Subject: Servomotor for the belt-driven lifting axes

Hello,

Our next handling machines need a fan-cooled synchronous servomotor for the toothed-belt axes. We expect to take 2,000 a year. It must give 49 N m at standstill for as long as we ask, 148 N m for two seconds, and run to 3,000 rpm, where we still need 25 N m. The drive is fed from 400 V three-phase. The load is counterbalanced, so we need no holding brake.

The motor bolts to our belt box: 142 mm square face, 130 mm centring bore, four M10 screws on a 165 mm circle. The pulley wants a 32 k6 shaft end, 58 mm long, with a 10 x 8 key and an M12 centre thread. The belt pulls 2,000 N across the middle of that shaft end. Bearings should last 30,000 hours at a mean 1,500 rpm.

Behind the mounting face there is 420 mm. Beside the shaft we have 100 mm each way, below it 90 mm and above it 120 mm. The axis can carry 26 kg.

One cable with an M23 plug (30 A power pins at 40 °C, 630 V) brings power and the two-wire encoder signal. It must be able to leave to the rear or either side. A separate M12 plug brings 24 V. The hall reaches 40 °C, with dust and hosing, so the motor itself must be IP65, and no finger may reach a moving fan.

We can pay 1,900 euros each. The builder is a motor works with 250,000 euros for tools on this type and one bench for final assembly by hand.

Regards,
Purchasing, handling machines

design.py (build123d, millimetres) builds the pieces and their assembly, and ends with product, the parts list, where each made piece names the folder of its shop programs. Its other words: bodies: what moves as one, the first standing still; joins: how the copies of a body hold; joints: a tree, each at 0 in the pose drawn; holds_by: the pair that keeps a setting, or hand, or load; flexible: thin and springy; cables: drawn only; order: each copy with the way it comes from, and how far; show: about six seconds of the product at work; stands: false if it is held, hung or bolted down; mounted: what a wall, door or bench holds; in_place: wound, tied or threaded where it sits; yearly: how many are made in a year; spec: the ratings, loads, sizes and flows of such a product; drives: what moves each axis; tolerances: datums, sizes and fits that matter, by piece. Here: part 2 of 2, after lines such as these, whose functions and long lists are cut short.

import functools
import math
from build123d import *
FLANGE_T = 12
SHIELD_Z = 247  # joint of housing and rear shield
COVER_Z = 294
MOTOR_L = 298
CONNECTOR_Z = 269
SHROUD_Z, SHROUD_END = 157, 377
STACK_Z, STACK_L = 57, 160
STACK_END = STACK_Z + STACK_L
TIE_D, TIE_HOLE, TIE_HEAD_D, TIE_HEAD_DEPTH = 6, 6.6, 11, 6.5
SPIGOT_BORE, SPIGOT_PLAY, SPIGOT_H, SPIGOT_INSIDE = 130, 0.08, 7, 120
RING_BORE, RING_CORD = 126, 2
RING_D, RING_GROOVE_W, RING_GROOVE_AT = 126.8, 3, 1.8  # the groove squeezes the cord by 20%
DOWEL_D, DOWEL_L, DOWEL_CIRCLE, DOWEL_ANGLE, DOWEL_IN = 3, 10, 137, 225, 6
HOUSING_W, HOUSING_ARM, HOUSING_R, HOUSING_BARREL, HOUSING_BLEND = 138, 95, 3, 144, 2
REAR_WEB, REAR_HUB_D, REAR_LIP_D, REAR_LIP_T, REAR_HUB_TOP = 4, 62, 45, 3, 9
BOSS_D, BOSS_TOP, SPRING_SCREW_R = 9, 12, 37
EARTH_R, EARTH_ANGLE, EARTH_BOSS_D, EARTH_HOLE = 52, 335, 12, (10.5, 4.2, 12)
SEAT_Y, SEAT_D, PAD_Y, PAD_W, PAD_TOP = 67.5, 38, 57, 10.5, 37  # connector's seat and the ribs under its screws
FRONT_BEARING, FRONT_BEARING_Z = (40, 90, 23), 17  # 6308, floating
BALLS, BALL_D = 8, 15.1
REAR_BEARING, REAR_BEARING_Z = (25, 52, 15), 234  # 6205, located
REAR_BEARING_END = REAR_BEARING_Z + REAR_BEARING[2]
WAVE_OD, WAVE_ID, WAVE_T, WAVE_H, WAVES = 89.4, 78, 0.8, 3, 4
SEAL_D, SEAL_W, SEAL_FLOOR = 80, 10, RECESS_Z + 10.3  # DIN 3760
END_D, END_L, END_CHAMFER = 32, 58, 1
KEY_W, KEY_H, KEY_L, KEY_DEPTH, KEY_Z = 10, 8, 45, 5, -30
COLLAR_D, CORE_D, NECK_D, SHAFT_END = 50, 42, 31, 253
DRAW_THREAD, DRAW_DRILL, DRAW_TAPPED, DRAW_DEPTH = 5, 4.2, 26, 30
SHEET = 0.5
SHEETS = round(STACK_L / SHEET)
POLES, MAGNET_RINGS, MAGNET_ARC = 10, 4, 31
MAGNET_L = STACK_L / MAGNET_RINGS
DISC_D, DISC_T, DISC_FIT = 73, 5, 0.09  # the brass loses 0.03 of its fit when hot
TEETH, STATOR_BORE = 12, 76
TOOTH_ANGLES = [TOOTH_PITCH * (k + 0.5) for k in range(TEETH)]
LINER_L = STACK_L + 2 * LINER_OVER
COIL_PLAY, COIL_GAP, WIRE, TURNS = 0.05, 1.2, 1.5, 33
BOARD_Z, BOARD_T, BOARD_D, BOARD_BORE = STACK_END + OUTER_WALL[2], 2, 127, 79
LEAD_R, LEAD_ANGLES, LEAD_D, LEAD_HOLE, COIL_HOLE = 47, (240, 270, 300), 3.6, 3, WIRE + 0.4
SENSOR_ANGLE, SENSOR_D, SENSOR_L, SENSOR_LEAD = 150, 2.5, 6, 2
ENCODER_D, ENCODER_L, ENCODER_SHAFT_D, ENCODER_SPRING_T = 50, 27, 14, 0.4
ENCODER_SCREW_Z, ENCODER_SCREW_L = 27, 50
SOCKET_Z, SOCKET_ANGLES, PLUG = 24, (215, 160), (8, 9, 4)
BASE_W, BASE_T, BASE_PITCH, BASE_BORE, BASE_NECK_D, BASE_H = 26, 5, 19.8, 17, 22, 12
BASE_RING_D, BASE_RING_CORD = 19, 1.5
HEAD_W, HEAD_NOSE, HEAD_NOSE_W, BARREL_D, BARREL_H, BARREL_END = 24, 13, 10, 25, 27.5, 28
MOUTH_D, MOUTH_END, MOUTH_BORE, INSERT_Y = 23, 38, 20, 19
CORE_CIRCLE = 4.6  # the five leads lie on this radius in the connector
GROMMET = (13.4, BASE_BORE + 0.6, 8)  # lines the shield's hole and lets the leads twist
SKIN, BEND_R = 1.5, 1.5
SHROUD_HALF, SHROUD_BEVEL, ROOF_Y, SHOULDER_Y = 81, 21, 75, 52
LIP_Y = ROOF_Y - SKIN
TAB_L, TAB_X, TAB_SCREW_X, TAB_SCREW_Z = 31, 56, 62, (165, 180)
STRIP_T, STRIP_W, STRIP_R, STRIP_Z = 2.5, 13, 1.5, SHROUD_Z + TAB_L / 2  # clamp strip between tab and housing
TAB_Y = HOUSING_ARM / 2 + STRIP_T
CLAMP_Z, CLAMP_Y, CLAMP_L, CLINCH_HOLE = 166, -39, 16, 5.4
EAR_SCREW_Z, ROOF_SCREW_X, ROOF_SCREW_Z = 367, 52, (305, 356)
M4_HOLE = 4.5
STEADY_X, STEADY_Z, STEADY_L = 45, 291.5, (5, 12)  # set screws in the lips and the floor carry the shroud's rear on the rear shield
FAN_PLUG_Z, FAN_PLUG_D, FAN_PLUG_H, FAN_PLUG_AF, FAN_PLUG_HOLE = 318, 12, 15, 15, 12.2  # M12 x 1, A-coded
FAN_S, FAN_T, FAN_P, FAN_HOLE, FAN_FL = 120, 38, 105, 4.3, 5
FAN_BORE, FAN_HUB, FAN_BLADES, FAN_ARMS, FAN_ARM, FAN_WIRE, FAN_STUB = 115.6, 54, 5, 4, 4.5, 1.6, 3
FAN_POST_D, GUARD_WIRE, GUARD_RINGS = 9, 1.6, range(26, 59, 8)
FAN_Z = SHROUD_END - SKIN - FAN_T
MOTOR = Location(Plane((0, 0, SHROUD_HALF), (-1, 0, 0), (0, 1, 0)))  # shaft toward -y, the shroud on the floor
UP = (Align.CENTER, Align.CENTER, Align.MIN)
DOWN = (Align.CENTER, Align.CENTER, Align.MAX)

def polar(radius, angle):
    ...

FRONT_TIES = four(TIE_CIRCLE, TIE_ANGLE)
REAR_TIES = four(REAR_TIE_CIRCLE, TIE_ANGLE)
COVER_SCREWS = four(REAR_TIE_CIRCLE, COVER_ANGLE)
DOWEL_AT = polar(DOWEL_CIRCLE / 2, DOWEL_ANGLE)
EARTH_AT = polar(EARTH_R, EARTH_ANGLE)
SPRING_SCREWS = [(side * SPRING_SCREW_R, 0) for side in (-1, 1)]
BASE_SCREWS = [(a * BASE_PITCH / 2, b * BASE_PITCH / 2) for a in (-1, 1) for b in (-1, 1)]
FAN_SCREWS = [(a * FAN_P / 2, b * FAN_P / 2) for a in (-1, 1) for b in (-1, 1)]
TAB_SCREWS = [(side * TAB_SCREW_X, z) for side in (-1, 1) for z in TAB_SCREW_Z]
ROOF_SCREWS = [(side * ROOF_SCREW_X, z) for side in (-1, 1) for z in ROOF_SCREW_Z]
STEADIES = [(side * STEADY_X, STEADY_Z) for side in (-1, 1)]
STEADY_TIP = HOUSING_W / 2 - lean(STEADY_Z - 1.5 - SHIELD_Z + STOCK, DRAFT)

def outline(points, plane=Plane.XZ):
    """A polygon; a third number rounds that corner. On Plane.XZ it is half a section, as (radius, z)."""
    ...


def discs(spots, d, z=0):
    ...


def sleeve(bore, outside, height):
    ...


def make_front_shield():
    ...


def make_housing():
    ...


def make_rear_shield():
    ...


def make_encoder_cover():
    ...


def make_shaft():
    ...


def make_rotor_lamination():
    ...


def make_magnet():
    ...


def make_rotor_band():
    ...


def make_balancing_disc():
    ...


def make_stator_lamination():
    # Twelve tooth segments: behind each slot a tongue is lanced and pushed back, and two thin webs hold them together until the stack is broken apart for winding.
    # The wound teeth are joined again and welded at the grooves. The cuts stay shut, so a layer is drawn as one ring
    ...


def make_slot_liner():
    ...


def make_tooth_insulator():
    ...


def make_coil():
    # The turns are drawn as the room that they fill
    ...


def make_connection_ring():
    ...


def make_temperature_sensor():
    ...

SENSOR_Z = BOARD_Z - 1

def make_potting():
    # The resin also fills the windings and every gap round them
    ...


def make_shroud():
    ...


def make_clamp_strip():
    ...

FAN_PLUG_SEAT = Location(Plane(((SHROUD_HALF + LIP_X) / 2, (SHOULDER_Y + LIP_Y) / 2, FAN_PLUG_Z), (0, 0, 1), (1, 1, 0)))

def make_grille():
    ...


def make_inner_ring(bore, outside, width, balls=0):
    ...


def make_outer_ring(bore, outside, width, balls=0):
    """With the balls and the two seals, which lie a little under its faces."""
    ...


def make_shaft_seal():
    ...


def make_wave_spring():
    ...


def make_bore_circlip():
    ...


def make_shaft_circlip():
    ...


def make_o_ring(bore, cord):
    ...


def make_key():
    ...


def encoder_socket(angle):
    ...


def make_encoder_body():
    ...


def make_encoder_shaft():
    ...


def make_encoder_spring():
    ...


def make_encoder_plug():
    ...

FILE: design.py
# Bought: connectors; z is square to their seat

def make_connector_base():
    with BuildPart() as base:
        with BuildSketch():
            RectangleRounded(BASE_W, BASE_W, 3)
        extrude(amount=BASE_T)
        Cylinder(BASE_NECK_D / 2, BASE_H, align=UP)
        Cylinder(BASE_NECK_D / 2 - 1.5, BASE_H + 4, align=UP)
        Cylinder(BASE_BORE / 2, 3 * BASE_H, mode=Mode.SUBTRACT)
        add(sleeve(BASE_RING_D, BASE_RING_D + 2.8 * BASE_RING_CORD, 0.78 * BASE_RING_CORD), mode=Mode.SUBTRACT)
        extrude(discs(BASE_SCREWS, 3.2), BASE_T, mode=Mode.SUBTRACT)
    return base.part


def make_lead_grommet():
    with BuildPart() as grommet:
        add(sleeve(*GROMMET))
    return grommet.part


BARREL = Plane((0, 0, BARREL_H), (1, 0, 0), (0, 1, 0))


def make_connector_head():
    half, nose, cheek = HEAD_W / 2, HEAD_NOSE_W / 2, HEAD_NOSE - (HEAD_W - HEAD_NOSE_W) / 2
    plan = [(nose, -HEAD_NOSE, 1), (half, -cheek, 2), (half, 0), (half + 1, 0), (half + 1, BARREL_END)]
    with BuildPart() as head:
        with BuildSketch(Plane.XY.offset(BASE_H)):
            Circle(half)
            Rectangle(HEAD_W, HEAD_NOSE, align=(Align.CENTER, Align.MAX))
        extrude(amount=BARREL_H - BASE_H)
        with Locations(BARREL.offset(-HEAD_NOSE)):
            Cylinder(BARREL_D / 2, HEAD_NOSE + BARREL_END, align=UP)
        chamfer(head.edges().group_by(Axis.Y)[-1], 1)
        extrude(outline(plan + [(-p[0], *p[1:]) for p in reversed(plan)], Plane.XY), 2 * BARREL_H, mode=Mode.INTERSECT)
        with Locations(BARREL.offset(HEAD_NOSE + 3)):  # groove behind the locking collar
            add(sleeve(BARREL_D - 1.2, BARREL_D + 1, 1.5), mode=Mode.SUBTRACT)
        Cylinder(BASE_NECK_D / 2 - 1.47, BASE_H + 4.2, align=UP, mode=Mode.SUBTRACT)
        Cylinder(BASE_BORE / 2 + 0.5, BARREL_H, align=UP, mode=Mode.SUBTRACT)
        with Locations(BARREL):
            Sphere(MOUTH_BORE / 2 - 0.5, mode=Mode.SUBTRACT)
            Cylinder(MOUTH_BORE / 2, BARREL_END, align=UP, mode=Mode.SUBTRACT)
    return head.part


def make_connector_mouth():
    with BuildPart() as mouth:
        with Locations(BARREL.offset(BARREL_END)):
            add(sleeve(MOUTH_BORE, MOUTH_D, MOUTH_END - BARREL_END))
        chamfer(mouth.edges().group_by(Axis.Y)[-1], 0.5)
    return mouth.part


POWER_PINS, SIGNAL_PINS = [polar(5.5, a) for a in (200, 245, 295, 340)], [polar(5.5, a) for a in (35, 70, 110, 145)]


def make_connector_insert():
    with BuildPart() as insert:
        with BuildSketch(BARREL.offset(INSERT_Y)):
            Circle(MOUTH_BORE / 2)
            for spots, d in ((POWER_PINS, 2), (SIGNAL_PINS, 1)):
                with Locations(*spots):
                    Circle(d / 2, mode=Mode.SUBTRACT)
        extrude(amount=BARREL_END - INSERT_Y + 1)
    return insert.part


def make_connector_pins():
    with BuildPart() as pins:
        with BuildSketch(BARREL.offset(INSERT_Y)):
            for spots, d in ((POWER_PINS, 2), (SIGNAL_PINS, 1)):
                with Locations(*spots):
                    Circle(d / 2)
        extrude(amount=MOUTH_END - INSERT_Y - 2)
    return pins.part


FAN_PLUG_TAIL, FAN_PLUG_NUT_T = 7, 3
FAN_PLUG_PINS = [polar(2.5, 45 + 90 * k) for k in range(4)]
JOINT_SLEEVE = (2.2, 3, 8)  # shrunk over a soldered pin and its lead


def make_fan_plug():
    with BuildPart() as plug:
        with Locations((0, 0, -FAN_PLUG_TAIL)):
            Cylinder(FAN_PLUG_D / 2, FAN_PLUG_TAIL + FAN_PLUG_H, align=UP)
        chamfer(plug.edges().group_by(Axis.Z)[-1], 0.5)
        with BuildSketch():
            RegularPolygon(FAN_PLUG_AF / 2, 6, major_radius=False)
        extrude(amount=FAN_PLUG_NUT_T)
        with Locations((0, 0, FAN_PLUG_H)):
            Cylinder(FAN_PLUG_D / 2 - 1.6, 9, align=DOWN, mode=Mode.SUBTRACT)
        extrude(discs(FAN_PLUG_PINS, 1, -FAN_PLUG_TAIL - 3), FAN_PLUG_TAIL + FAN_PLUG_H)
    return plug.part


def make_joint_sleeve():
    with BuildPart() as joint:
        add(sleeve(*JOINT_SLEEVE))
    return joint.part


def make_nut(d, across, height):
    with BuildPart() as nut:
        with BuildSketch():
            RegularPolygon(across / 2, 6, major_radius=False)
            Circle(d / 2, mode=Mode.SUBTRACT)
        extrude(amount=height)
    return nut.part


LUG_W, LUG_T, LUG_HOLE, LUG_REACH, LUG_TUBE, LUG_BORE, LUG_BARREL = 8.5, 1.7, 5.3, 15.75, 4.8, 3.1, 7
WASHER_T = 1.2


def make_earth_lug():
    with BuildPart() as lug:
        with BuildSketch():
            Circle(LUG_W / 2)
            Rectangle(LUG_W / 2 + 0.1, LUG_W, align=(Align.MIN, Align.CENTER))
            Circle(LUG_HOLE / 2, mode=Mode.SUBTRACT)
        extrude(amount=LUG_T)
        for x, width, height, radius in ((LUG_W / 2, LUG_W, LUG_T, 0.3), (LUG_REACH - LUG_BARREL, LUG_TUBE, LUG_TUBE, LUG_TUBE / 2 - 0.02)):
            with BuildSketch(Plane.YZ.offset(x)):
                with Locations((0, height / 2)):
                    RectangleRounded(width, height, radius)
        loft()
        with Locations(Location((LUG_REACH - LUG_BARREL, 0, LUG_TUBE / 2), (0, 90, 0))):
            Cylinder(LUG_TUBE / 2, LUG_BARREL, align=UP)
            Cylinder(LUG_BORE / 2, LUG_BARREL, align=UP, mode=Mode.SUBTRACT)
    return lug.part


# Bought: fan; its outlet lies on z = 0

def make_fan_frame():
    with BuildPart() as frame:
        with BuildSketch(Plane.XY, Plane.XY.offset(FAN_T - FAN_FL)):
            RectangleRounded(FAN_S, FAN_S, (FAN_S - FAN_P) * 0.42)
        extrude(amount=FAN_FL)
        Cylinder(FAN_S / 2 - 0.2, FAN_T, align=UP)
        extrude(discs(FAN_SCREWS, FAN_POST_D), FAN_T)
        Cylinder(FAN_BORE / 2, FAN_T, align=UP, mode=Mode.SUBTRACT)
        Cylinder(FAN_HUB / 2, FAN_ARM, align=UP)  # motor's base, with its board inside
        reach = (FAN_BORE + 1 - FAN_HUB) / 2 + 1
        with PolarLocations(FAN_HUB / 2 - 1 + reach / 2, FAN_ARMS):
            Box(reach, 2 * FAN_WIRE + 1.4, FAN_ARM, align=UP)
        extrude(discs(FAN_SCREWS, FAN_HOLE), FAN_T, mode=Mode.SUBTRACT)
        with Locations((FAN_HUB / 2 - 1 + FAN_S / 2, 0, FAN_WIRE / 2)):
            Box(FAN_S, 2 * FAN_WIRE + 0.1, FAN_WIRE + 0.1, mode=Mode.SUBTRACT)  # the leads' channel
    return frame.part


def make_fan_rotor():
    low, high = FAN_ARM + 0.4, FAN_T - 3
    tall, tip = high - low - 0.8, FAN_BORE / 2 - 1.5
    with BuildPart() as blade:
        for r, pitch in ((FAN_HUB / 2 - 0.6, 48), (tip + 2, 28)):
            c, s = polar(1, pitch)
            half = tall / s / 2 * 0.94
            with BuildSketch(Plane((r, 0, (low + high) / 2), (0, c, s), (1, 0, 0))):
                with BuildLine():
                    ThreePointArc((-half, 0), (0, half * 0.14 + 1.3), (half, 0))
                    ThreePointArc((half, 0), (0, half * 0.14), (-half, 0))
                make_face()
        loft()
        with Locations((0, 0, low)):
            Cylinder(tip, high - low, align=UP, mode=Mode.INTERSECT)
    with BuildPart() as rotor:
        with Locations((0, 0, low)):
            Cylinder(FAN_HUB / 2, high - low, align=UP)
        fillet(rotor.edges().group_by(Axis.Z)[-1], 2)
        with PolarLocations(0, FAN_BLADES):
            add(blade.part)
    return rotor.part


def make_fan_leads():
    start = FAN_HUB / 2 - 0.9
    with BuildPart() as leads:
        with Locations(*[Location((start, side * FAN_WIRE / 2, FAN_WIRE / 2), (0, 90, 0)) for side in (-1, 1)]):
            Cylinder(FAN_WIRE / 2 - 0.02, FAN_S / 2 + FAN_STUB - start, align=UP)
    return leads.part


def make_fan_guard():
    eye, r = math.hypot(*FAN_SCREWS[0]), GUARD_WIRE / 2
    with BuildPart() as guard:
        with Locations(*FAN_SCREWS):
            add(sleeve(M4_HOLE, FAN_POST_D, GUARD_WIRE))
        with PolarLocations(GUARD_RINGS[0] - 2, 4, 45), Locations(Location((0, 0, 1.1 * r), (0, 90, 0))):
            Cylinder(r, eye - GUARD_RINGS[0] - 1, align=UP)
        with Locations((0, 0, 2.6 * r)):
            for radius in GUARD_RINGS:
                Torus(radius, r)
    return guard.part


# Bought: fasteners

def make_screw(d, length, head, key):
    """head: its half section above the shank, from the rim to the top."""
    top, tip = head[-1][1], 0.1 * d
    with BuildPart() as screw:
        revolve(outline([(0, -length), (d / 2 - tip, -length), (d / 2, tip - length), (d / 2, min(head[0][1], 0)), *[p for p in head if p[0] != d / 2], (0, top)]), Axis.Z)
        with BuildSketch(Plane.XY.offset(top)):
            RegularPolygon(key / 2, 6, major_radius=False)
        extrude(amount=-0.55 * (top - head[0][1]), mode=Mode.SUBTRACT)
    return screw.part


def make_cap_screw(d, length):
    head, key = {3: (5.5, 2.5), 4: (7, 3), 5: (8.5, 4), 6: (10, 5)}[d]
    return make_screw(d, length, [(head / 2, 0), (head / 2, 0.9 * d), (0.45 * head, d)], key)


def make_button_screw(length):
    return make_screw(4, length, [(3.8, 0), (3.8, 0.4), (2.9, 1.6, 3), (1.6, 2.2)], 2.5)


def make_countersunk_screw(length):
    return make_screw(4, length, [(2, -2.48), (4.48, 0)], 2.5)


def make_set_screw(length):
    with BuildPart() as screw:
        Cylinder(2, length, align=DOWN)
        chamfer(screw.edges().group_by(Axis.Z)[0], 0.48)
        with BuildSketch():
            RegularPolygon(1, 6, major_radius=False)
        extrude(amount=-0.39 * length, mode=Mode.SUBTRACT)
    return screw.part


def make_spring_washer():
    outside, width = 9.2, 1.8
    with BuildPart() as washer:
        add(sleeve(outside - 2 * width, outside, WASHER_T))
        with Locations(Location((outside / 2, 0, WASHER_T / 2), (30, 0, 0))):  # the slanting split
            Box(outside / 2, 0.3, 4 * WASHER_T, mode=Mode.SUBTRACT)
    return washer.part


def make_lock_nut():
    with BuildPart() as nut:
        add(make_nut(4, 7, 3.2))
        add(sleeve(4, 6.6, 5))
    return nut.part


def make_clinch_nut():
    with BuildPart() as nut:
        add(sleeve(4, 7.9, 2))
        with Locations((0, 0, -0.9)):
            add(sleeve(4, CLINCH_HOLE, 0.9))
    return nut.part


def make_dowel():
    with BuildPart() as dowel:
        Cylinder(DOWEL_D / 2, DOWEL_L, align=UP)
        chamfer(dowel.edges().filter_by(GeomType.CIRCLE), 0.3)
    return dowel.part


# Places

def at(z, x=0, y=0, turn=0):
    return MOTOR * Location((x, y, z), (0, 0, turn))


def facing(x, y, z, way):
    """A place in the motor's frame whose z points along way."""
    return MOTOR * Location(Plane((x, y, z), z_dir=way))


FRONT, REAR, TOP, BOTTOM = (0, 0, -1), (0, 0, 1), (0, 1, 0), (0, -1, 0)
CONNECTOR = Pos(0, CONNECTOR_Z, SHROUD_HALF + SEAT_Y)
RING_MIDDLE = RING_GROOVE_AT + RING_GROOVE_W / 2
LUG_ANGLE = EARTH_ANGLE + 105
LUG = Location((*EARTH_AT, SHIELD_Z + BOSS_TOP + 3), (0, 0, LUG_ANGLE))

if __name__ == "__main__":
    stator_sheet, rotor_sheet, liner, insulator, coil, magnet = make_stator_lamination(), make_rotor_lamination(), make_slot_liner(), make_tooth_insulator(), make_coil(), make_magnet()
    disc, spigot_ring, dowel, plug, clinch_nut, lock_nut = make_balancing_disc(), make_o_ring(RING_BORE, RING_CORD), make_dowel(), make_encoder_plug(), make_clinch_nut(), make_lock_nut()
    front_screw, rear_screw, small_screw, spring_screw, clamp_screw = make_cap_screw(6, 20), make_cap_screw(6, 55), make_cap_screw(3, 10), make_cap_screw(3, 6), make_cap_screw(4, CLAMP_L)
    strip, cover_screw, tab_screw, fan_screw = make_clamp_strip(), make_countersunk_screw(12), make_button_screw(12), make_cap_screw(4, 50)
    grille_screw, thin_nut, joint_sleeve = make_button_screw(6), make_nut(4, 7, 2), make_joint_sleeve()
    upper_steady, lower_steady = (make_set_screw(length) for length in STEADY_L)
    assembly = Compound(children=[
        at(FLANGE_T) * make_housing(),  # Housing-1
        at(0) * make_front_shield(),  # Front shield-1
        at(SHIELD_Z) * make_rear_shield(),  # Rear shield-1
        at(COVER_Z) * make_encoder_cover(),  # Encoder cover-1
        *[at(STACK_Z + SHEET * k) * stator_sheet for k in range(SHEETS)],  # Stator lamination
        *[at(STACK_Z + STACK_L / 2, turn=a) * Rot(flip, 0, 0) * liner for a in TOOTH_ANGLES for flip in (0, 180)],  # Slot liner
        *[at(z, turn=a) * Rot(flip, 0, 0) * insulator for z, flip in ((STACK_Z, 180), (STACK_END, 0)) for a in TOOTH_ANGLES],  # Tooth insulator
        *[at(STACK_Z, turn=a) * coil for a in TOOTH_ANGLES],  # Coil
        at(BOARD_Z) * make_connection_ring(),  # Connection ring-1
        at(SENSOR_Z, *polar(LEAD_R, SENSOR_ANGLE)) * make_temperature_sensor(),  # Temperature sensor-1
        at(STACK_Z) * make_potting(),  # Potting-1
        at(0) * make_shaft(),  # Shaft-1
        *[at(STACK_Z + SHEET * k) * rotor_sheet for k in range(SHEETS)],  # Rotor lamination
        *[at(STACK_Z + MAGNET_L * ring, turn=360 / POLES * k) * magnet for ring in range(MAGNET_RINGS) for k in range(POLES)],  # Magnet
        at(STACK_Z) * make_rotor_band(),  # Rotor band-1
        *[at(z) * disc for z in (STACK_Z - DISC_T, STACK_END)],  # Balancing disc
        MOTOR * Location(Plane((0, END_D / 2 - KEY_DEPTH, KEY_Z), (0, 0, 1), TOP)) * make_key(),  # Key-1
        at(FRONT_BEARING_Z) * make_inner_ring(*FRONT_BEARING, BALLS),  # Front bearing inner ring-1
        at(FRONT_BEARING_Z) * make_outer_ring(*FRONT_BEARING, BALLS),  # Front bearing outer ring-1
        at(REAR_BEARING_Z) * make_inner_ring(*REAR_BEARING),  # Rear bearing inner ring-1
        at(REAR_BEARING_Z) * make_outer_ring(*REAR_BEARING),  # Rear bearing outer ring-1
        at(FRONT_BEARING_Z - WAVE_H) * make_wave_spring(),  # Wave spring-1
        at(REAR_BEARING_END) * make_bore_circlip(),  # Bore circlip-1
        at(REAR_BEARING_END) * make_shaft_circlip(),  # Shaft circlip-1
        at(SEAL_FLOOR - SEAL_W) * make_shaft_seal(),  # Shaft seal-1
        *[at(z) * spigot_ring for z in (FLANGE_T + RING_MIDDLE, SHIELD_Z - RING_MIDDLE, COVER_Z - RING_MIDDLE)],  # Spigot O-ring
        *[at(z, *DOWEL_AT) * dowel for z in (FLANGE_T + DOWEL_IN - DOWEL_L, SHIELD_Z - DOWEL_IN)],  # Dowel
        *[facing(x, y, TIE_HEAD_DEPTH, FRONT) * front_screw for x, y in FRONT_TIES],  # Front shield screw
        *[at(COVER_Z - TIE_HEAD_DEPTH, x, y) * rear_screw for x, y in REAR_TIES],  # Rear shield screw
        *[at(MOTOR_L, x, y) * cover_screw for x, y in COVER_SCREWS],  # Cover screw
        at(SHAFT_END) * make_encoder_body(),  # Encoder body-1
        at(SHAFT_END) * make_encoder_shaft(),  # Encoder shaft-1
        at(SHAFT_END) * make_encoder_spring(),  # Encoder torque spring-1
        at(SHAFT_END + ENCODER_SCREW_Z) * make_cap_screw(DRAW_THREAD, ENCODER_SCREW_L),  # Encoder screw-1
        *[at(SHIELD_Z + BOSS_TOP + ENCODER_SPRING_T, x, y) * spring_screw for x, y in SPRING_SCREWS],  # Torque spring screw
        *[at(SHAFT_END) * encoder_socket(a) * plug for a in SOCKET_ANGLES],  # Encoder plug
        MOTOR * LUG * make_earth_lug(),  # Earth lug-1
        MOTOR * LUG * Pos(0, 0, LUG_T) * make_spring_washer(),  # Earth washer-1
        MOTOR * LUG * Pos(0, 0, LUG_T + WASHER_T) * make_cap_screw(5, 12),  # Earth screw-1
        CONNECTOR * make_connector_base(),  # Connector base-1
        CONNECTOR * make_connector_head(),  # Connector head-1
        CONNECTOR * make_connector_mouth(),  # Connector mouth-1
        CONNECTOR * make_connector_insert(),  # Connector insert-1
        CONNECTOR * make_connector_pins(),  # Connector pins-1
        CONNECTOR * Pos(0, 0, 0.39 * BASE_RING_CORD) * make_o_ring(BASE_RING_D, BASE_RING_CORD),  # Connector O-ring-1
        CONNECTOR * Pos(0, 0, -GROMMET[2]) * make_lead_grommet(),  # Lead grommet-1
        *[CONNECTOR * Pos(x, y, BASE_T) * small_screw for x, y in BASE_SCREWS],  # Connector screw
        at(0) * make_shroud(),  # Shroud-1
        at(SHROUD_END) * make_grille(),  # Grille-1
        *[facing(x, ROOF_Y, z, TOP) * grille_screw for x, z in ROOF_SCREWS],  # Grille screw
        *[facing(side * SHROUD_HALF, 0, EAR_SCREW_Z, (side, 0, 0)) * grille_screw for side in (-1, 1)],  # Grille screw
        *[MOTOR * Plane((side * TAB_SCREW_X, HOUSING_ARM / 2, STRIP_Z), REAR, TOP).location * strip for side in (-1, 1)],  # Clamp strip
        *[facing(x, TAB_Y + SKIN, z, TOP) * tab_screw for x, z in TAB_SCREWS],  # Tab screw
        *[facing(side * (SHROUD_HALF - SKIN), CLAMP_Y, CLAMP_Z, (-side, 0, 0)) * clinch_nut for side in (-1, 1)],  # Clinch nut
        *[facing(side * (SHROUD_HALF - 2 * SKIN), 0, EAR_SCREW_Z, (-side, 0, 0)) * clinch_nut for side in (-1, 1)],  # Clinch nut
        *[facing(x, LIP_Y - SKIN, z, BOTTOM) * clinch_nut for x, z in ROOF_SCREWS],  # Clinch nut
        *[facing(x, y, z, (0, -y, 0)) * clinch_nut for y in (LIP_Y - SKIN, SKIN - SHROUD_HALF) for x, z in STEADIES],  # Clinch nut
        *[facing(x, STEADY_TIP + STEADY_L[0], z, TOP) * upper_steady for x, z in STEADIES],  # Upper steady screw
        *[facing(x, -STEADY_TIP - STEADY_L[1], z, BOTTOM) * lower_steady for x, z in STEADIES],  # Lower steady screw
        *[facing(side * (HOUSING_W / 2 + CLAMP_L), CLAMP_Y, CLAMP_Z, (side, 0, 0)) * clamp_screw for side in (-1, 1)],  # Clamp screw
        *[facing(side * SHROUD_HALF, CLAMP_Y, CLAMP_Z, (side, 0, 0)) * thin_nut for side in (-1, 1)],  # Clamp screw nut
        at(FAN_Z) * make_fan_frame(),  # Fan frame-1
        at(FAN_Z) * make_fan_rotor(),  # Fan rotor-1
        at(FAN_Z) * make_fan_leads(),  # Fan leads-1
        *[at(SHROUD_END, x, y) * fan_screw for x, y in FAN_SCREWS],  # Fan screw
        at(FAN_Z) * Rot(180, 0, 0) * make_fan_guard(),  # Fan guard-1
        *[facing(x, y, FAN_Z - GUARD_WIRE, FRONT) * lock_nut for x, y in FAN_SCREWS],  # Fan nut
        MOTOR * FAN_PLUG_SEAT * make_fan_plug(),  # Fan plug-1
        MOTOR * FAN_PLUG_SEAT * Pos(0, 0, -SKIN - FAN_PLUG_NUT_T) * make_nut(FAN_PLUG_D, FAN_PLUG_AF, FAN_PLUG_NUT_T),  # Fan plug nut-1
        *[MOTOR * FAN_PLUG_SEAT * Pos(x, y, -FAN_PLUG_TAIL - JOINT_SLEEVE[2]) * joint_sleeve for x, y in FAN_PLUG_PINS[::2]],  # Joint sleeve
    ])


def names(piece, first, last=None):
    return [f"{piece}-{k}" for k in (range(first, last + 1) if last else range(1, first + 1))]


def world(x, y, z):
    return [round(v, 2) for v in (MOTOR * Pos(x, y, z)).position]


def way(x, y, z):
    """A direction of the motor's frame, in the product's."""
    return [-x, z, y]


def put(copies, toward, travel):
    return {"put": [copies] if isinstance(copies, str) else copies, "from": way(*toward), "travel": travel}


def lead(d, finish, *points):
    return {"d": d, "finish": finish, "through": [[body, world(*spot), way(*heading)] for body, spot, heading in points]}


W_PIN, EARTH_PIN, V_PIN, U_PIN = POWER_PINS
DATA_PINS = [(a + b) / 2 for a, b in zip(*SIGNAL_PINS[:2])]  # the pair ends between its two pins; the brake's two stay empty


def through_connector(k, pin):
    """Lead k's way up the connector's bore and round its elbow to its pin."""
    x, dz = polar(CORE_CIRCLE, 72 * k - 90)
    bend, across, level = 12, -pin[0], SEAT_Y + BARREL_H - pin[1]
    return [("frame", (x, PAD_Y - 1, CONNECTOR_Z + dz), TOP), ("frame", (x, SEAT_Y, CONNECTOR_Z + dz), TOP), ("connector", (across, level - bend, CONNECTOR_Z + dz), TOP),
            ("connector", (across, level, CONNECTOR_Z + dz + bend), REAR), ("connector", (across, level, CONNECTOR_Z + INSERT_Y), REAR)]


def slack(radius, z, turn, *angles):
    """A lead's loop round the encoder: it takes the swivel's twist, and lets the connector lift out for crimping."""
    return [("frame", (*polar(radius, a), z), (*polar(1, a + 90 * turn), 0)) for a in angles]


def plug_end(angle):
    return "frame", (*polar(ENCODER_D / 2 + PLUG[0] / 2, angle), SHAFT_END + SOCKET_Z), (*polar(1, angle), 0)


ANTHRACITE = "#4d505a paint"
FAN = "brushless fan motor with axial impeller, 120 x 120 x 38, 24 V 12 W, 255 m3/h, sealed to IP65"
ENCODER = "absolute encoder 50 x 27, 18 bit, two-wire, 7 to 12 V, taper shaft 1:10"
M23 = "M23 right-angle receptacle, rotatable 300 degrees, 4 + 4 pins, 630 V, 30 A"
M12 = "power inlet plug M12 A for the 24 V supply, 4 pins, male, panel, 4 A, pins potted, IP67"
BEARING_6308 = "ball bearing 6308-2RS C3, 40 x 90 x 23, for 150 C"  # with fluoroelastomer lips and polyurea grease
CONNECTOR_HEAD = ["Connector head-1", "Connector mouth-1", "Connector insert-1", "Connector pins-1"]
STATOR_SHEETS, ROTOR_SHEETS, MAGNETS = names("Stator lamination", SHEETS), names("Rotor lamination", SHEETS), names("Magnet", POLES * MAGNET_RINGS)
OUTWARD = (math.sqrt(0.5), math.sqrt(0.5), 0)

product = {
    "name": "Fan-cooled synchronous servomotor, flange 142, 49 N m",
    "yearly": 2000,
    "pieces": {
        "Housing": {"folder": "housing", "material": "aluminium 6063-T6", "finish": ANTHRACITE},
        "Front shield": {"folder": "front_shield", "material": "aluminium A356", "finish": "aluminium"},
        "Rear shield": {"folder": "rear_shield", "material": "aluminium A356", "finish": ANTHRACITE},
        "Encoder cover": {"folder": "encoder_cover", "material": "aluminium A380", "finish": ANTHRACITE},
        "Stator lamination": {"folder": "stator_lamination", "material": "electrical steel M400-50A", "finish": "steel"},
        "Slot liner": {"folder": "slot_liner", "material": "PPSU", "finish": "#efe6c8 plastic", "flexible": True},

        "Tooth insulator": {"folder": "tooth_insulator", "material": "PPS-GF40", "finish": "#d9cba0 plastic"},
        "Connection ring": {"folder": "connection_ring", "material": "FR4", "finish": "green"},
        "Shaft": {"folder": "shaft", "material": "steel C45", "finish": "bright steel"},
        "Rotor lamination": {"folder": "rotor_lamination", "material": "electrical steel M400-50A", "finish": "steel"},
        "Balancing disc": {"folder": "balancing_disc", "material": "brass C360", "finish": "brass"},
        "Shroud": {"folder": "shroud", "material": "structural steel S355", "finish": ANTHRACITE},
        "Grille": {"folder": "grille", "material": "structural steel S355", "finish": ANTHRACITE},
        "Clamp strip": {"folder": "clamp_strip", "material": "steel DC01", "finish": "black paint"},
        "Coil": {"bought": f"enamelled copper winding wire {WIRE} mm, class 200, 12.7 m for {TURNS} turns", "material": "copper", "finish": "copper", "grams": 200},
        "Potting": {"bought": "two-part epoxy potting resin, heat-conducting, class F", "material": "epoxy resin", "finish": "#8a5a22 plastic", "grams": 480},
        "Temperature sensor": {"bought": "silicon temperature sensor KTY84-130 in a sleeve", "material": "silicon in ptfe", "finish": "white plastic", "grams": 0.3},
        "Magnet": {"bought": "neodymium arc magnet N40EH, 73.8 x 67 x 40, 31 degrees", "material": "neodymium", "finish": "nickel", "grams": 19.2},
        "Rotor band": {"bought": "glass banding tape 0.3 mm, resin-bonded, class H", "material": "glass fibre tape", "finish": "#cfd6b4 plastic", "grams": 20},
        "Key": {"bought": "parallel key DIN6885 A 10 x 8 x 45, steel C45", "material": "steel C45", "finish": "bright steel", "grams": 27},
        "Front bearing inner ring": {"bought": BEARING_6308, "material": "bearing steel 100Cr6", "finish": "bright steel", "grams": 180},
        "Front bearing outer ring": {"bought": BEARING_6308, "material": "bearing steel 100Cr6", "finish": "bright steel", "grams": 450},
        "Rear bearing inner ring": {"bought": "BEARING 6205"},  # 2RS C3, for 150 C, sealed and greased for life like the front one
        "Rear bearing outer ring": {"bought": "BEARING 6205"},
        "Wave spring": {"bought": "wave spring washer for bearing 6308, 89.4 x 78 x 0.8, 4 waves, 5 high free, 250 N at 3", "material": "spring steel", "finish": "bright steel", "grams": 9},
        "Bore circlip": {"bought": "bore circlip DIN 472 52 x 2, groove 55 x 2.15", "material": "spring steel", "finish": "blackened spring steel", "grams": 8.5, "flexible": True},
        "Shaft circlip": {"bought": "shaft circlip DIN 471 25 x 1.2, groove 23.9 x 1.3", "material": "spring steel", "finish": "blackened spring steel", "grams": 1.8, "flexible": True},
        "Shaft seal": {"bought": "rotary shaft seal 35 x 80 x 10, type A, fkm", "material": "rubber FKM", "finish": "#4f3c33 rubber", "grams": 55},
        "Spigot O-ring": {"bought": "ORING 126x2", "material": "rubber FKM"},
        "Connector O-ring": {"bought": "ORING 19x1.5", "material": "rubber FKM"},
        "Dowel": {"bought": "ISO2338 3x10"},
        "Front shield screw": {"bought": "ISO4762 M6x20", "finish": "zinc steel"},
        "Rear shield screw": {"bought": "ISO4762 M6x55", "finish": "zinc steel"},
        "Cover screw": {"bought": "ISO10642 M4x12", "finish": "zinc steel"},
        "Encoder body": {"bought": ENCODER, "material": "aluminium", "finish": "black plastic", "grams": 85},
        "Encoder shaft": {"bought": ENCODER, "material": "stainless steel 303", "finish": "bright steel", "grams": 28},
        "Encoder torque spring": {"bought": ENCODER, "material": "stainless spring steel 301", "finish": "bright steel", "grams": 6},
        "Encoder screw": {"bought": "ISO4762 M5x50"},
        "Torque spring screw": {"bought": "ISO4762 M3x6"},
        "Encoder plug": {"bought": "keyed crimp plug, 2 pins, 2 mm pitch", "material": "PA6", "finish": "white plastic", "grams": 0.4},
        "Earth lug": {"bought": "bare ring terminal 4 mm2, M5", "material": "copper, tinned", "finish": "tin", "grams": 1.5},
        "Earth washer": {"bought": "spring lock washer M5, DIN 127 B, 5.1 x 9.2 x 1.2", "material": "zinc steel", "finish": "zinc steel", "grams": 0.36},
        "Earth screw": {"bought": "ISO4762 M5x12", "finish": "zinc steel"},
        "Connector base": {"bought": M23, "material": "zinc", "finish": ANTHRACITE, "grams": 20},
        "Connector head": {"bought": M23, "material": "zinc", "finish": ANTHRACITE, "grams": 65},
        "Connector mouth": {"bought": M23, "material": "brass, nickel plated", "finish": "nickel", "grams": 9},
        "Connector insert": {"bought": M23, "material": "PA6-GF30 V0", "finish": "black plastic", "grams": 4},
        "Connector pins": {"bought": M23, "material": "brass, gold plated", "finish": "gold", "grams": 3},
        "Lead grommet": {"bought": "cable grommet sleeve 13.4 x 17.6 x 8, silicone", "material": "silicone", "finish": "black rubber", "grams": 1},
        "Connector screw": {"bought": "ISO4762 M3x10", "finish": "blackened steel"},
        "Grille screw": {"bought": "ISO7380 M4x6", "finish": "zinc steel"},
        "Tab screw": {"bought": "ISO7380 M4x12", "finish": "blackened steel"},
        "Clinch nut": {"bought": "CLINCH M4"},
        "Clamp screw": {"bought": "ISO4762 M4x16", "finish": "zinc steel"},
        "Clamp screw nut": {"bought": "ISO4035 M4", "finish": "blackened steel"},
        "Upper steady screw": {"bought": "ISO4026 M4x5", "finish": "zinc steel"},
        "Lower steady screw": {"bought": "ISO4026 M4x12", "finish": "zinc steel"},
        "Fan frame": {"bought": FAN, "material": "pbt, glass-filled", "finish": "black plastic", "grams": 180},
        "Fan rotor": {"bought": FAN, "material": "pbt, glass-filled, on a steel ring magnet", "finish": "dark grey plastic", "grams": 124},
        "Fan leads": {"bought": FAN, "material": "copper wire in pvc", "finish": "red plastic", "grams": 0.2},
        "Fan guard": {"bought": "wire finger guard for 120 mm fans", "material": "steel wire, nickel plated", "finish": "nickel", "grams": 28},
        "Fan screw": {"bought": "ISO4762 M4x50", "finish": "zinc steel"},
        "Fan nut": {"bought": "ISO10511 M4"},
        "Fan plug": {"bought": M12, "material": "brass, nickel plated", "finish": "nickel", "grams": 12, "threads": [{"male": True, "d": FAN_PLUG_D, "pitch": 1, "from": [0, 0, 0], "to": [0, 0, -FAN_PLUG_TAIL]}]},
        "Fan plug nut": {"bought": "panel nut M12 x 1", "material": "brass, nickel plated", "finish": "nickel", "grams": 2, "threads": [{"male": False, "d": FAN_PLUG_D, "pitch": 1, "from": [0, 0, 0], "to": [0, 0, FAN_PLUG_NUT_T]}]},
        "Joint sleeve": {"bought": "glue-lined shrink sleeve 3 mm, 8 long", "material": "polyethylene", "finish": "black plastic", "grams": 0.03},
    },
    "bodies": {
        "frame": ["Housing-1"],
        "rotor": ["Shaft-1", "Key-1", *ROTOR_SHEETS, *MAGNETS, "Rotor band-1", *names("Balancing disc", 2), "Front bearing inner ring-1", "Rear bearing inner ring-1", "Shaft circlip-1", "Encoder shaft-1", "Encoder screw-1"],
        "impeller": ["Fan rotor-1"],
        "connector": CONNECTOR_HEAD,
    },
    "joins": [
        *[[sheet, "Housing-1", "press"] for sheet in STATOR_SHEETS],  # shrunk in; the sheets are also interlocked and welded to each other
        *[[sheet, "Shaft-1", "press"] for sheet in ROTOR_SHEETS],
        *[[magnet, ROTOR_SHEETS[round((k // POLES + 0.5) * SHEETS / MAGNET_RINGS)], "glue"] for k, magnet in enumerate(MAGNETS)],  # each is bonded to all the sheets under it
        *[["Rotor band-1", magnet, "glue"] for magnet in MAGNETS],
        *[[f"Coil-{k % TEETH + 1}", insulator, "tie"] for k, insulator in enumerate(names("Tooth insulator", 2 * TEETH))],
        *[[coil, "Connection ring-1", "solder"] for coil in names("Coil", TEETH)],  # both ends of each
        *[["Potting-1", copy, "glue"] for copy in ("Housing-1", "Connection ring-1", "Temperature sensor-1", *names("Coil", TEETH))],  # and all else that it wets
        *[[copy, "Shaft-1", "press"] for copy in (*names("Balancing disc", 2), "Key-1", "Front bearing inner ring-1", "Rear bearing inner ring-1")],
        # Screws with a short grip, and the one that turns, have a thread-locking patch.
        ["Encoder screw-1", "Shaft-1", "glue"],  # it only draws in the taper, which turns the encoder
        *[[screw, "Housing-1", "glue"] for screw in names("Tab screw", 4)],
        *[[screw, "Rear shield-1", "glue"] for screw in names("Torque spring screw", 2) + names("Connector screw", 4) + names("Cover screw", 4)],
        *[[screw, f"Clinch nut-{k}", "glue"] for screw, k in zip(names("Grille screw", 6) + names("Upper steady screw", 2) + names("Lower steady screw", 2), (5, 6, 7, 8, 3, 4, 9, 10, 11, 12))],
        ["Shaft seal-1", "Front shield-1", "press"],
        *[[ring, copy, "press"] for ring, copy in zip(names("Spigot O-ring", 3), ("Front shield-1", "Rear shield-1", "Encoder cover-1"))],  # stretched into their grooves
        ["Lead grommet-1", "Rear shield-1", "press"],
        *[[copy, "Fan plug-1", "glue"] for copy in names("Joint sleeve", 2)],
        *[[dowel, "Housing-1", "press"] for dowel in names("Dowel", 2)],
        *[[plug, "Encoder body-1", "press"] for plug in names("Encoder plug", 2)],  # the plugs latch in their sockets
        *[[nut, "Grille-1" if k in (2, 3) else "Shroud-1", "press"] for k, nut in enumerate(names("Clinch nut", 12))],  # clinched into the sheet
    ],
    "joints": [
        {"name": "shaft", "type": "hinge", "on": "frame", "moves": "rotor", "at": world(0, 0, FRONT_BEARING_Z), "axis": way(*FRONT)},
        {"name": "fan", "type": "hinge", "on": "frame", "moves": "impeller", "at": world(0, 0, FAN_Z), "axis": way(*REAR)},
        {"name": "swivel", "type": "hinge", "on": "frame", "moves": "connector", "at": world(0, SEAT_Y + BASE_H, CONNECTOR_Z), "axis": way(*TOP), "range": [-150, 150], "holds_by": ["Connector base-1", "Connector head-1"]},
    ],
    # The four coils of a phase are in series: 2.9 N m/A warm, 200 V at 1000 rpm, 16 mH between phases. From 1700 rpm to the top speed the drive weakens the field.
    # "rated" is the torque at standstill with the fan running, and falls with speed.
    "drives": [
        {"joint": "shaft", "by": ["Coil-1", "Magnet-1"], "rated": 49, "peak": 148, "speed": 18000, "brake": False},  # all twelve coils act on all forty magnets
        {"joint": "fan", "by": ["Fan frame-1", "Fan rotor-1"], "rated": 0.02, "peak": 0.04, "speed": 22200, "brake": False},
    ],
    # Motor rail: the drive's 400 V three-phase output, 17 A at standstill and up to 73 A for two seconds, by the M23 power pins and three 4 mm2 leads to the connection ring.
    # Protective earth: M23 earth pin, 4 mm2 lead, ring lug on the rear shield.
    # Encoder rail: 7 to 12 V, 0.15 A from the drive, on the screened data pair from the M23 signal pins to the encoder's first plug.
    # Temperature sensor: 2 mA from the encoder, on a pair to its second plug.
    # Fan rail: 24 V, 0.5 A from a fused outlet in the cabinet, by the M12 plug and the fan's two leads.
    # The drive limits the current and the speed, and trips on the sensor's reading.
    # The data pair and the sensor's pair are each drawn as one cable
    # No brake is fitted; the stop button acts on the drive, which takes the torque off.
    "cables": [
        *[lead(LEAD_D, finish, ("frame", (*polar(LEAD_R, a), BOARD_Z + BOARD_T), REAR), ("frame", (*polar(LEAD_R, a), SHIELD_Z + REAR_WEB), REAR), *slack(*loop), *through_connector(k, pin))
          for a, loop, k, pin, finish in zip(LEAD_ANGLES, ((40, 268, -1, 200, 145), (34, 266, -1, 230, 185, 140), (38, 274, 1, 345, 40)), (4, 0, 2), (U_PIN, V_PIN, W_PIN), ("brown plastic", "black plastic", "grey plastic"))],
        lead(LEAD_D, "#9bc23c plastic", ("frame", tuple((LUG * Pos(LUG_REACH, 0, LUG_TUBE / 2)).position), (*polar(1, LUG_ANGLE), 0)), *slack(44, 267, 1, 35), *through_connector(1, EARTH_PIN)),
        lead(3, "blue plastic", plug_end(SOCKET_ANGLES[0]), *slack(46, 282, -1, 185, 145), *through_connector(3, DATA_PINS)),
        lead(SENSOR_LEAD, "white plastic", ("frame", (*polar(LEAD_R, SENSOR_ANGLE), SENSOR_Z), REAR), ("frame", (*polar(LEAD_R, SENSOR_ANGLE), SHIELD_Z + 19), REAR),
             ("frame", plug_end(SOCKET_ANGLES[1])[1], (*polar(-1, SOCKET_ANGLES[1]), 0))),
        *[lead(FAN_WIRE, finish, ("frame", (FAN_S / 2 + FAN_STUB, side * FAN_WIRE / 2, FAN_Z + FAN_WIRE / 2), (1, 0, 0)), ("frame", (FAN_S / 2 + 12 + side, -14, FAN_Z - 6), (0, -1, -0.5)),
               ("frame", (54, -34 - side, FAN_PLUG_Z), (-1, 0, -0.3)), ("frame", (34 - side, 0, FAN_PLUG_Z - 3 + 2 * side), TOP), ("frame", tuple((FAN_PLUG_SEAT * Pos(*polar(2.5, 135 - 90 * side), -FAN_PLUG_TAIL - 3)).position), OUTWARD))
          for side, finish in ((1, "red plastic"), (-1, "black plastic"))],
    ],
    "order": [
        {"group": "stator", "steps": [
            {"put": STATOR_SHEETS[:1]},
            *[put(sheet, REAR, 5) for sheet in STATOR_SHEETS[1:]],
            put(names("Tooth insulator", TEETH), FRONT, 10),
            put(names("Tooth insulator", TEETH + 1, 2 * TEETH), REAR, 10),
            *[put(names("Slot liner", 2 * TEETH)[side::2], REAR, LINER_L + 20) for side in (0, 1)],
            {"put": names("Coil", TEETH), "in_place": "wound"},  # on the single teeth, after the stack is broken apart at its tongues and before it is welded into a ring
            put("Temperature sensor-1", REAR, 20),
            put("Connection ring-1", REAR, 20)]},
        {"group": "rotor", "steps": [
            {"put": ["Shaft-1"]},
            *[put(copy, REAR, SHAFT_END - STACK_Z + 10) for copy in ("Balancing disc-1", *ROTOR_SHEETS, "Balancing disc-2")],
            *[put(magnet, (*polar(1, 360 / POLES * k), 0), 15) for k, magnet in enumerate(MAGNETS)],
            {"put": ["Rotor band-1"], "in_place": "wound"},
            put(["Front bearing inner ring-1", "Front bearing outer ring-1"], FRONT, 105)]},
        {"group": "rear end", "steps": [
            {"put": ["Rear shield-1"]},
            put(["Rear bearing inner ring-1", "Rear bearing outer ring-1"], REAR, 70),
            put("Bore circlip-1", REAR, 55),
            put("Spigot O-ring-2", FRONT, 20)]},
        {"group": "front end", "steps": [
            {"put": ["Front shield-1"]},
            put("Wave spring-1", REAR, 35),
            put("Spigot O-ring-1", REAR, 30)]},
        {"group": "cover", "steps": [{"put": ["Encoder cover-1"]}, put("Spigot O-ring-3", FRONT, 15)]},
        {"group": "fan and grille", "steps": [
            {"put": ["Grille-1"]},
            put("Clinch nut-3", (1, 0, 0), 10),
            put("Clinch nut-4", (-1, 0, 0), 10),
            put(["Fan frame-1", "Fan rotor-1", "Fan leads-1"], FRONT, 100),
            put(names("Fan screw", 4), REAR, 60),
            put("Fan guard-1", FRONT, 70),
            put(names("Fan nut", 4), FRONT, 70)]},
        {"group": "fan cover", "steps": [
            {"put": ["Shroud-1"]},
            put("Clinch nut-1", (1, 0, 0), 10),
            put("Clinch nut-2", (-1, 0, 0), 10),
            put(names("Clinch nut", 5, 10), BOTTOM, 10),
            put(names("Clinch nut", 11, 12), TOP, 10),
            put("Fan plug-1", OUTWARD, 20),
            put("Fan plug nut-1", [-v for v in OUTWARD], 15)]},
        {"put": ["Housing-1"]},
        put("@stator", REAR, 215),
        {"put": ["Potting-1"], "in_place": "poured"},
        put("Dowel-1", FRONT, 15),
        put("Dowel-2", REAR, 15),
        put("@rear end", REAR, 30),
        put(names("Rear shield screw", 4), REAR, 70),
        put("@rotor", FRONT, 250),  # on a guide, while a tube backs the rear bearing's inner ring
        put("Shaft circlip-1", REAR, 55),
        put("@front end", FRONT, 105),
        put(names("Front shield screw", 4), FRONT, 35),
        put("Shaft seal-1", FRONT, 75),  # greased, over a sleeve that covers keyway and shoulder
        put("Key-1", TOP, 15),
        put(["Encoder body-1", "Encoder shaft-1", "Encoder torque spring-1"], REAR, 60),
        put("Encoder screw-1", REAR, 70),
        put(names("Torque spring screw", 2), REAR, 50),
        put("Earth lug-1", REAR, 40),
        put("Earth washer-1", REAR, 40),
        put("Earth screw-1", REAR, 50),
        put("Lead grommet-1", TOP, 15),
        put("Connector O-ring-1", TOP, 10),
        put("Connector base-1", TOP, 20),
        put(names("Connector screw", 4), TOP, 25),
        put(CONNECTOR_HEAD, TOP, 30),  # the connector comes as one unit, and its head is turned aside to reach the screws
        *[put(plug, (*polar(1, a), 0), 8) for plug, a in zip(names("Encoder plug", 2), SOCKET_ANGLES)],
        put("@cover", REAR, 20),
        put(names("Cover screw", 4), REAR, 20),
        put(names("Clamp strip", 2), TOP, 30),
        {"put": ["@fan cover"], "path": [way(0, 3.5, 0), way(0, 0, 155)]},
        put(names("Tab screw", 4), TOP, 35),
        *[put(f"{piece}-{k}", (side, 0, 0), 25) for k, side in ((1, -1), (2, 1)) for piece in ("Clamp screw nut", "Clamp screw")],
        put(names("Upper steady screw", 2), TOP, 15),
        put(names("Lower steady screw", 2), BOTTOM, 20),
        put(names("Joint sleeve", 2), [-v for v in OUTWARD], 15),  # shrunk on once the fan's leads are soldered, with the fan still behind the shroud
        put("@fan and grille", REAR, 100),  # last in, so that the fan is changed with the shroud in place
        put(names("Grille screw", 4), TOP, 15),
        put("Grille screw-5", (-1, 0, 0), 15),
        put("Grille screw-6", (1, 0, 0), 15),
    ],
    "show": [
        {"move": {"swivel": 90}, "seconds": 1},
        {"move": {"shaft": 360, "fan": 1080}, "seconds": 1.5},
        {"move": {"shaft": 90, "fan": 1800}, "seconds": 1},
        {"move": {"shaft": 1080, "fan": 3240}, "seconds": 2},
        {"move": {"swivel": 0}, "seconds": 0.8},
    ],
    "tolerances": {"Housing": {"features": [{"at": [SPIGOT_BORE / 2, 0, STACK_Z + STACK_L / 2 - FLANGE_T], "size": "H7"}]}},  # the stator's seat
    "stands": False,
    "mounted": ["Front shield-1"],
    "spec": {
        "grams": 23500,  # an estimate: 21.7 kg for the motor and 1.8 kg for the fan cover
        "size": [2 * SHROUD_HALF + 16, END_L + SHROUD_END + 4, 190],
        "mates": [["Front shield-1", "PCD 165"], ["Shaft-1", "M12"]],
        "volts": 400,
        "loads": [{"joint": "shaft", "newton_metres": 148}, {"on": "Shaft-1", "newtons": 2000, "way": [0, 0, -1], "at": world(0, 0, -END_L / 2)}],
    },
}
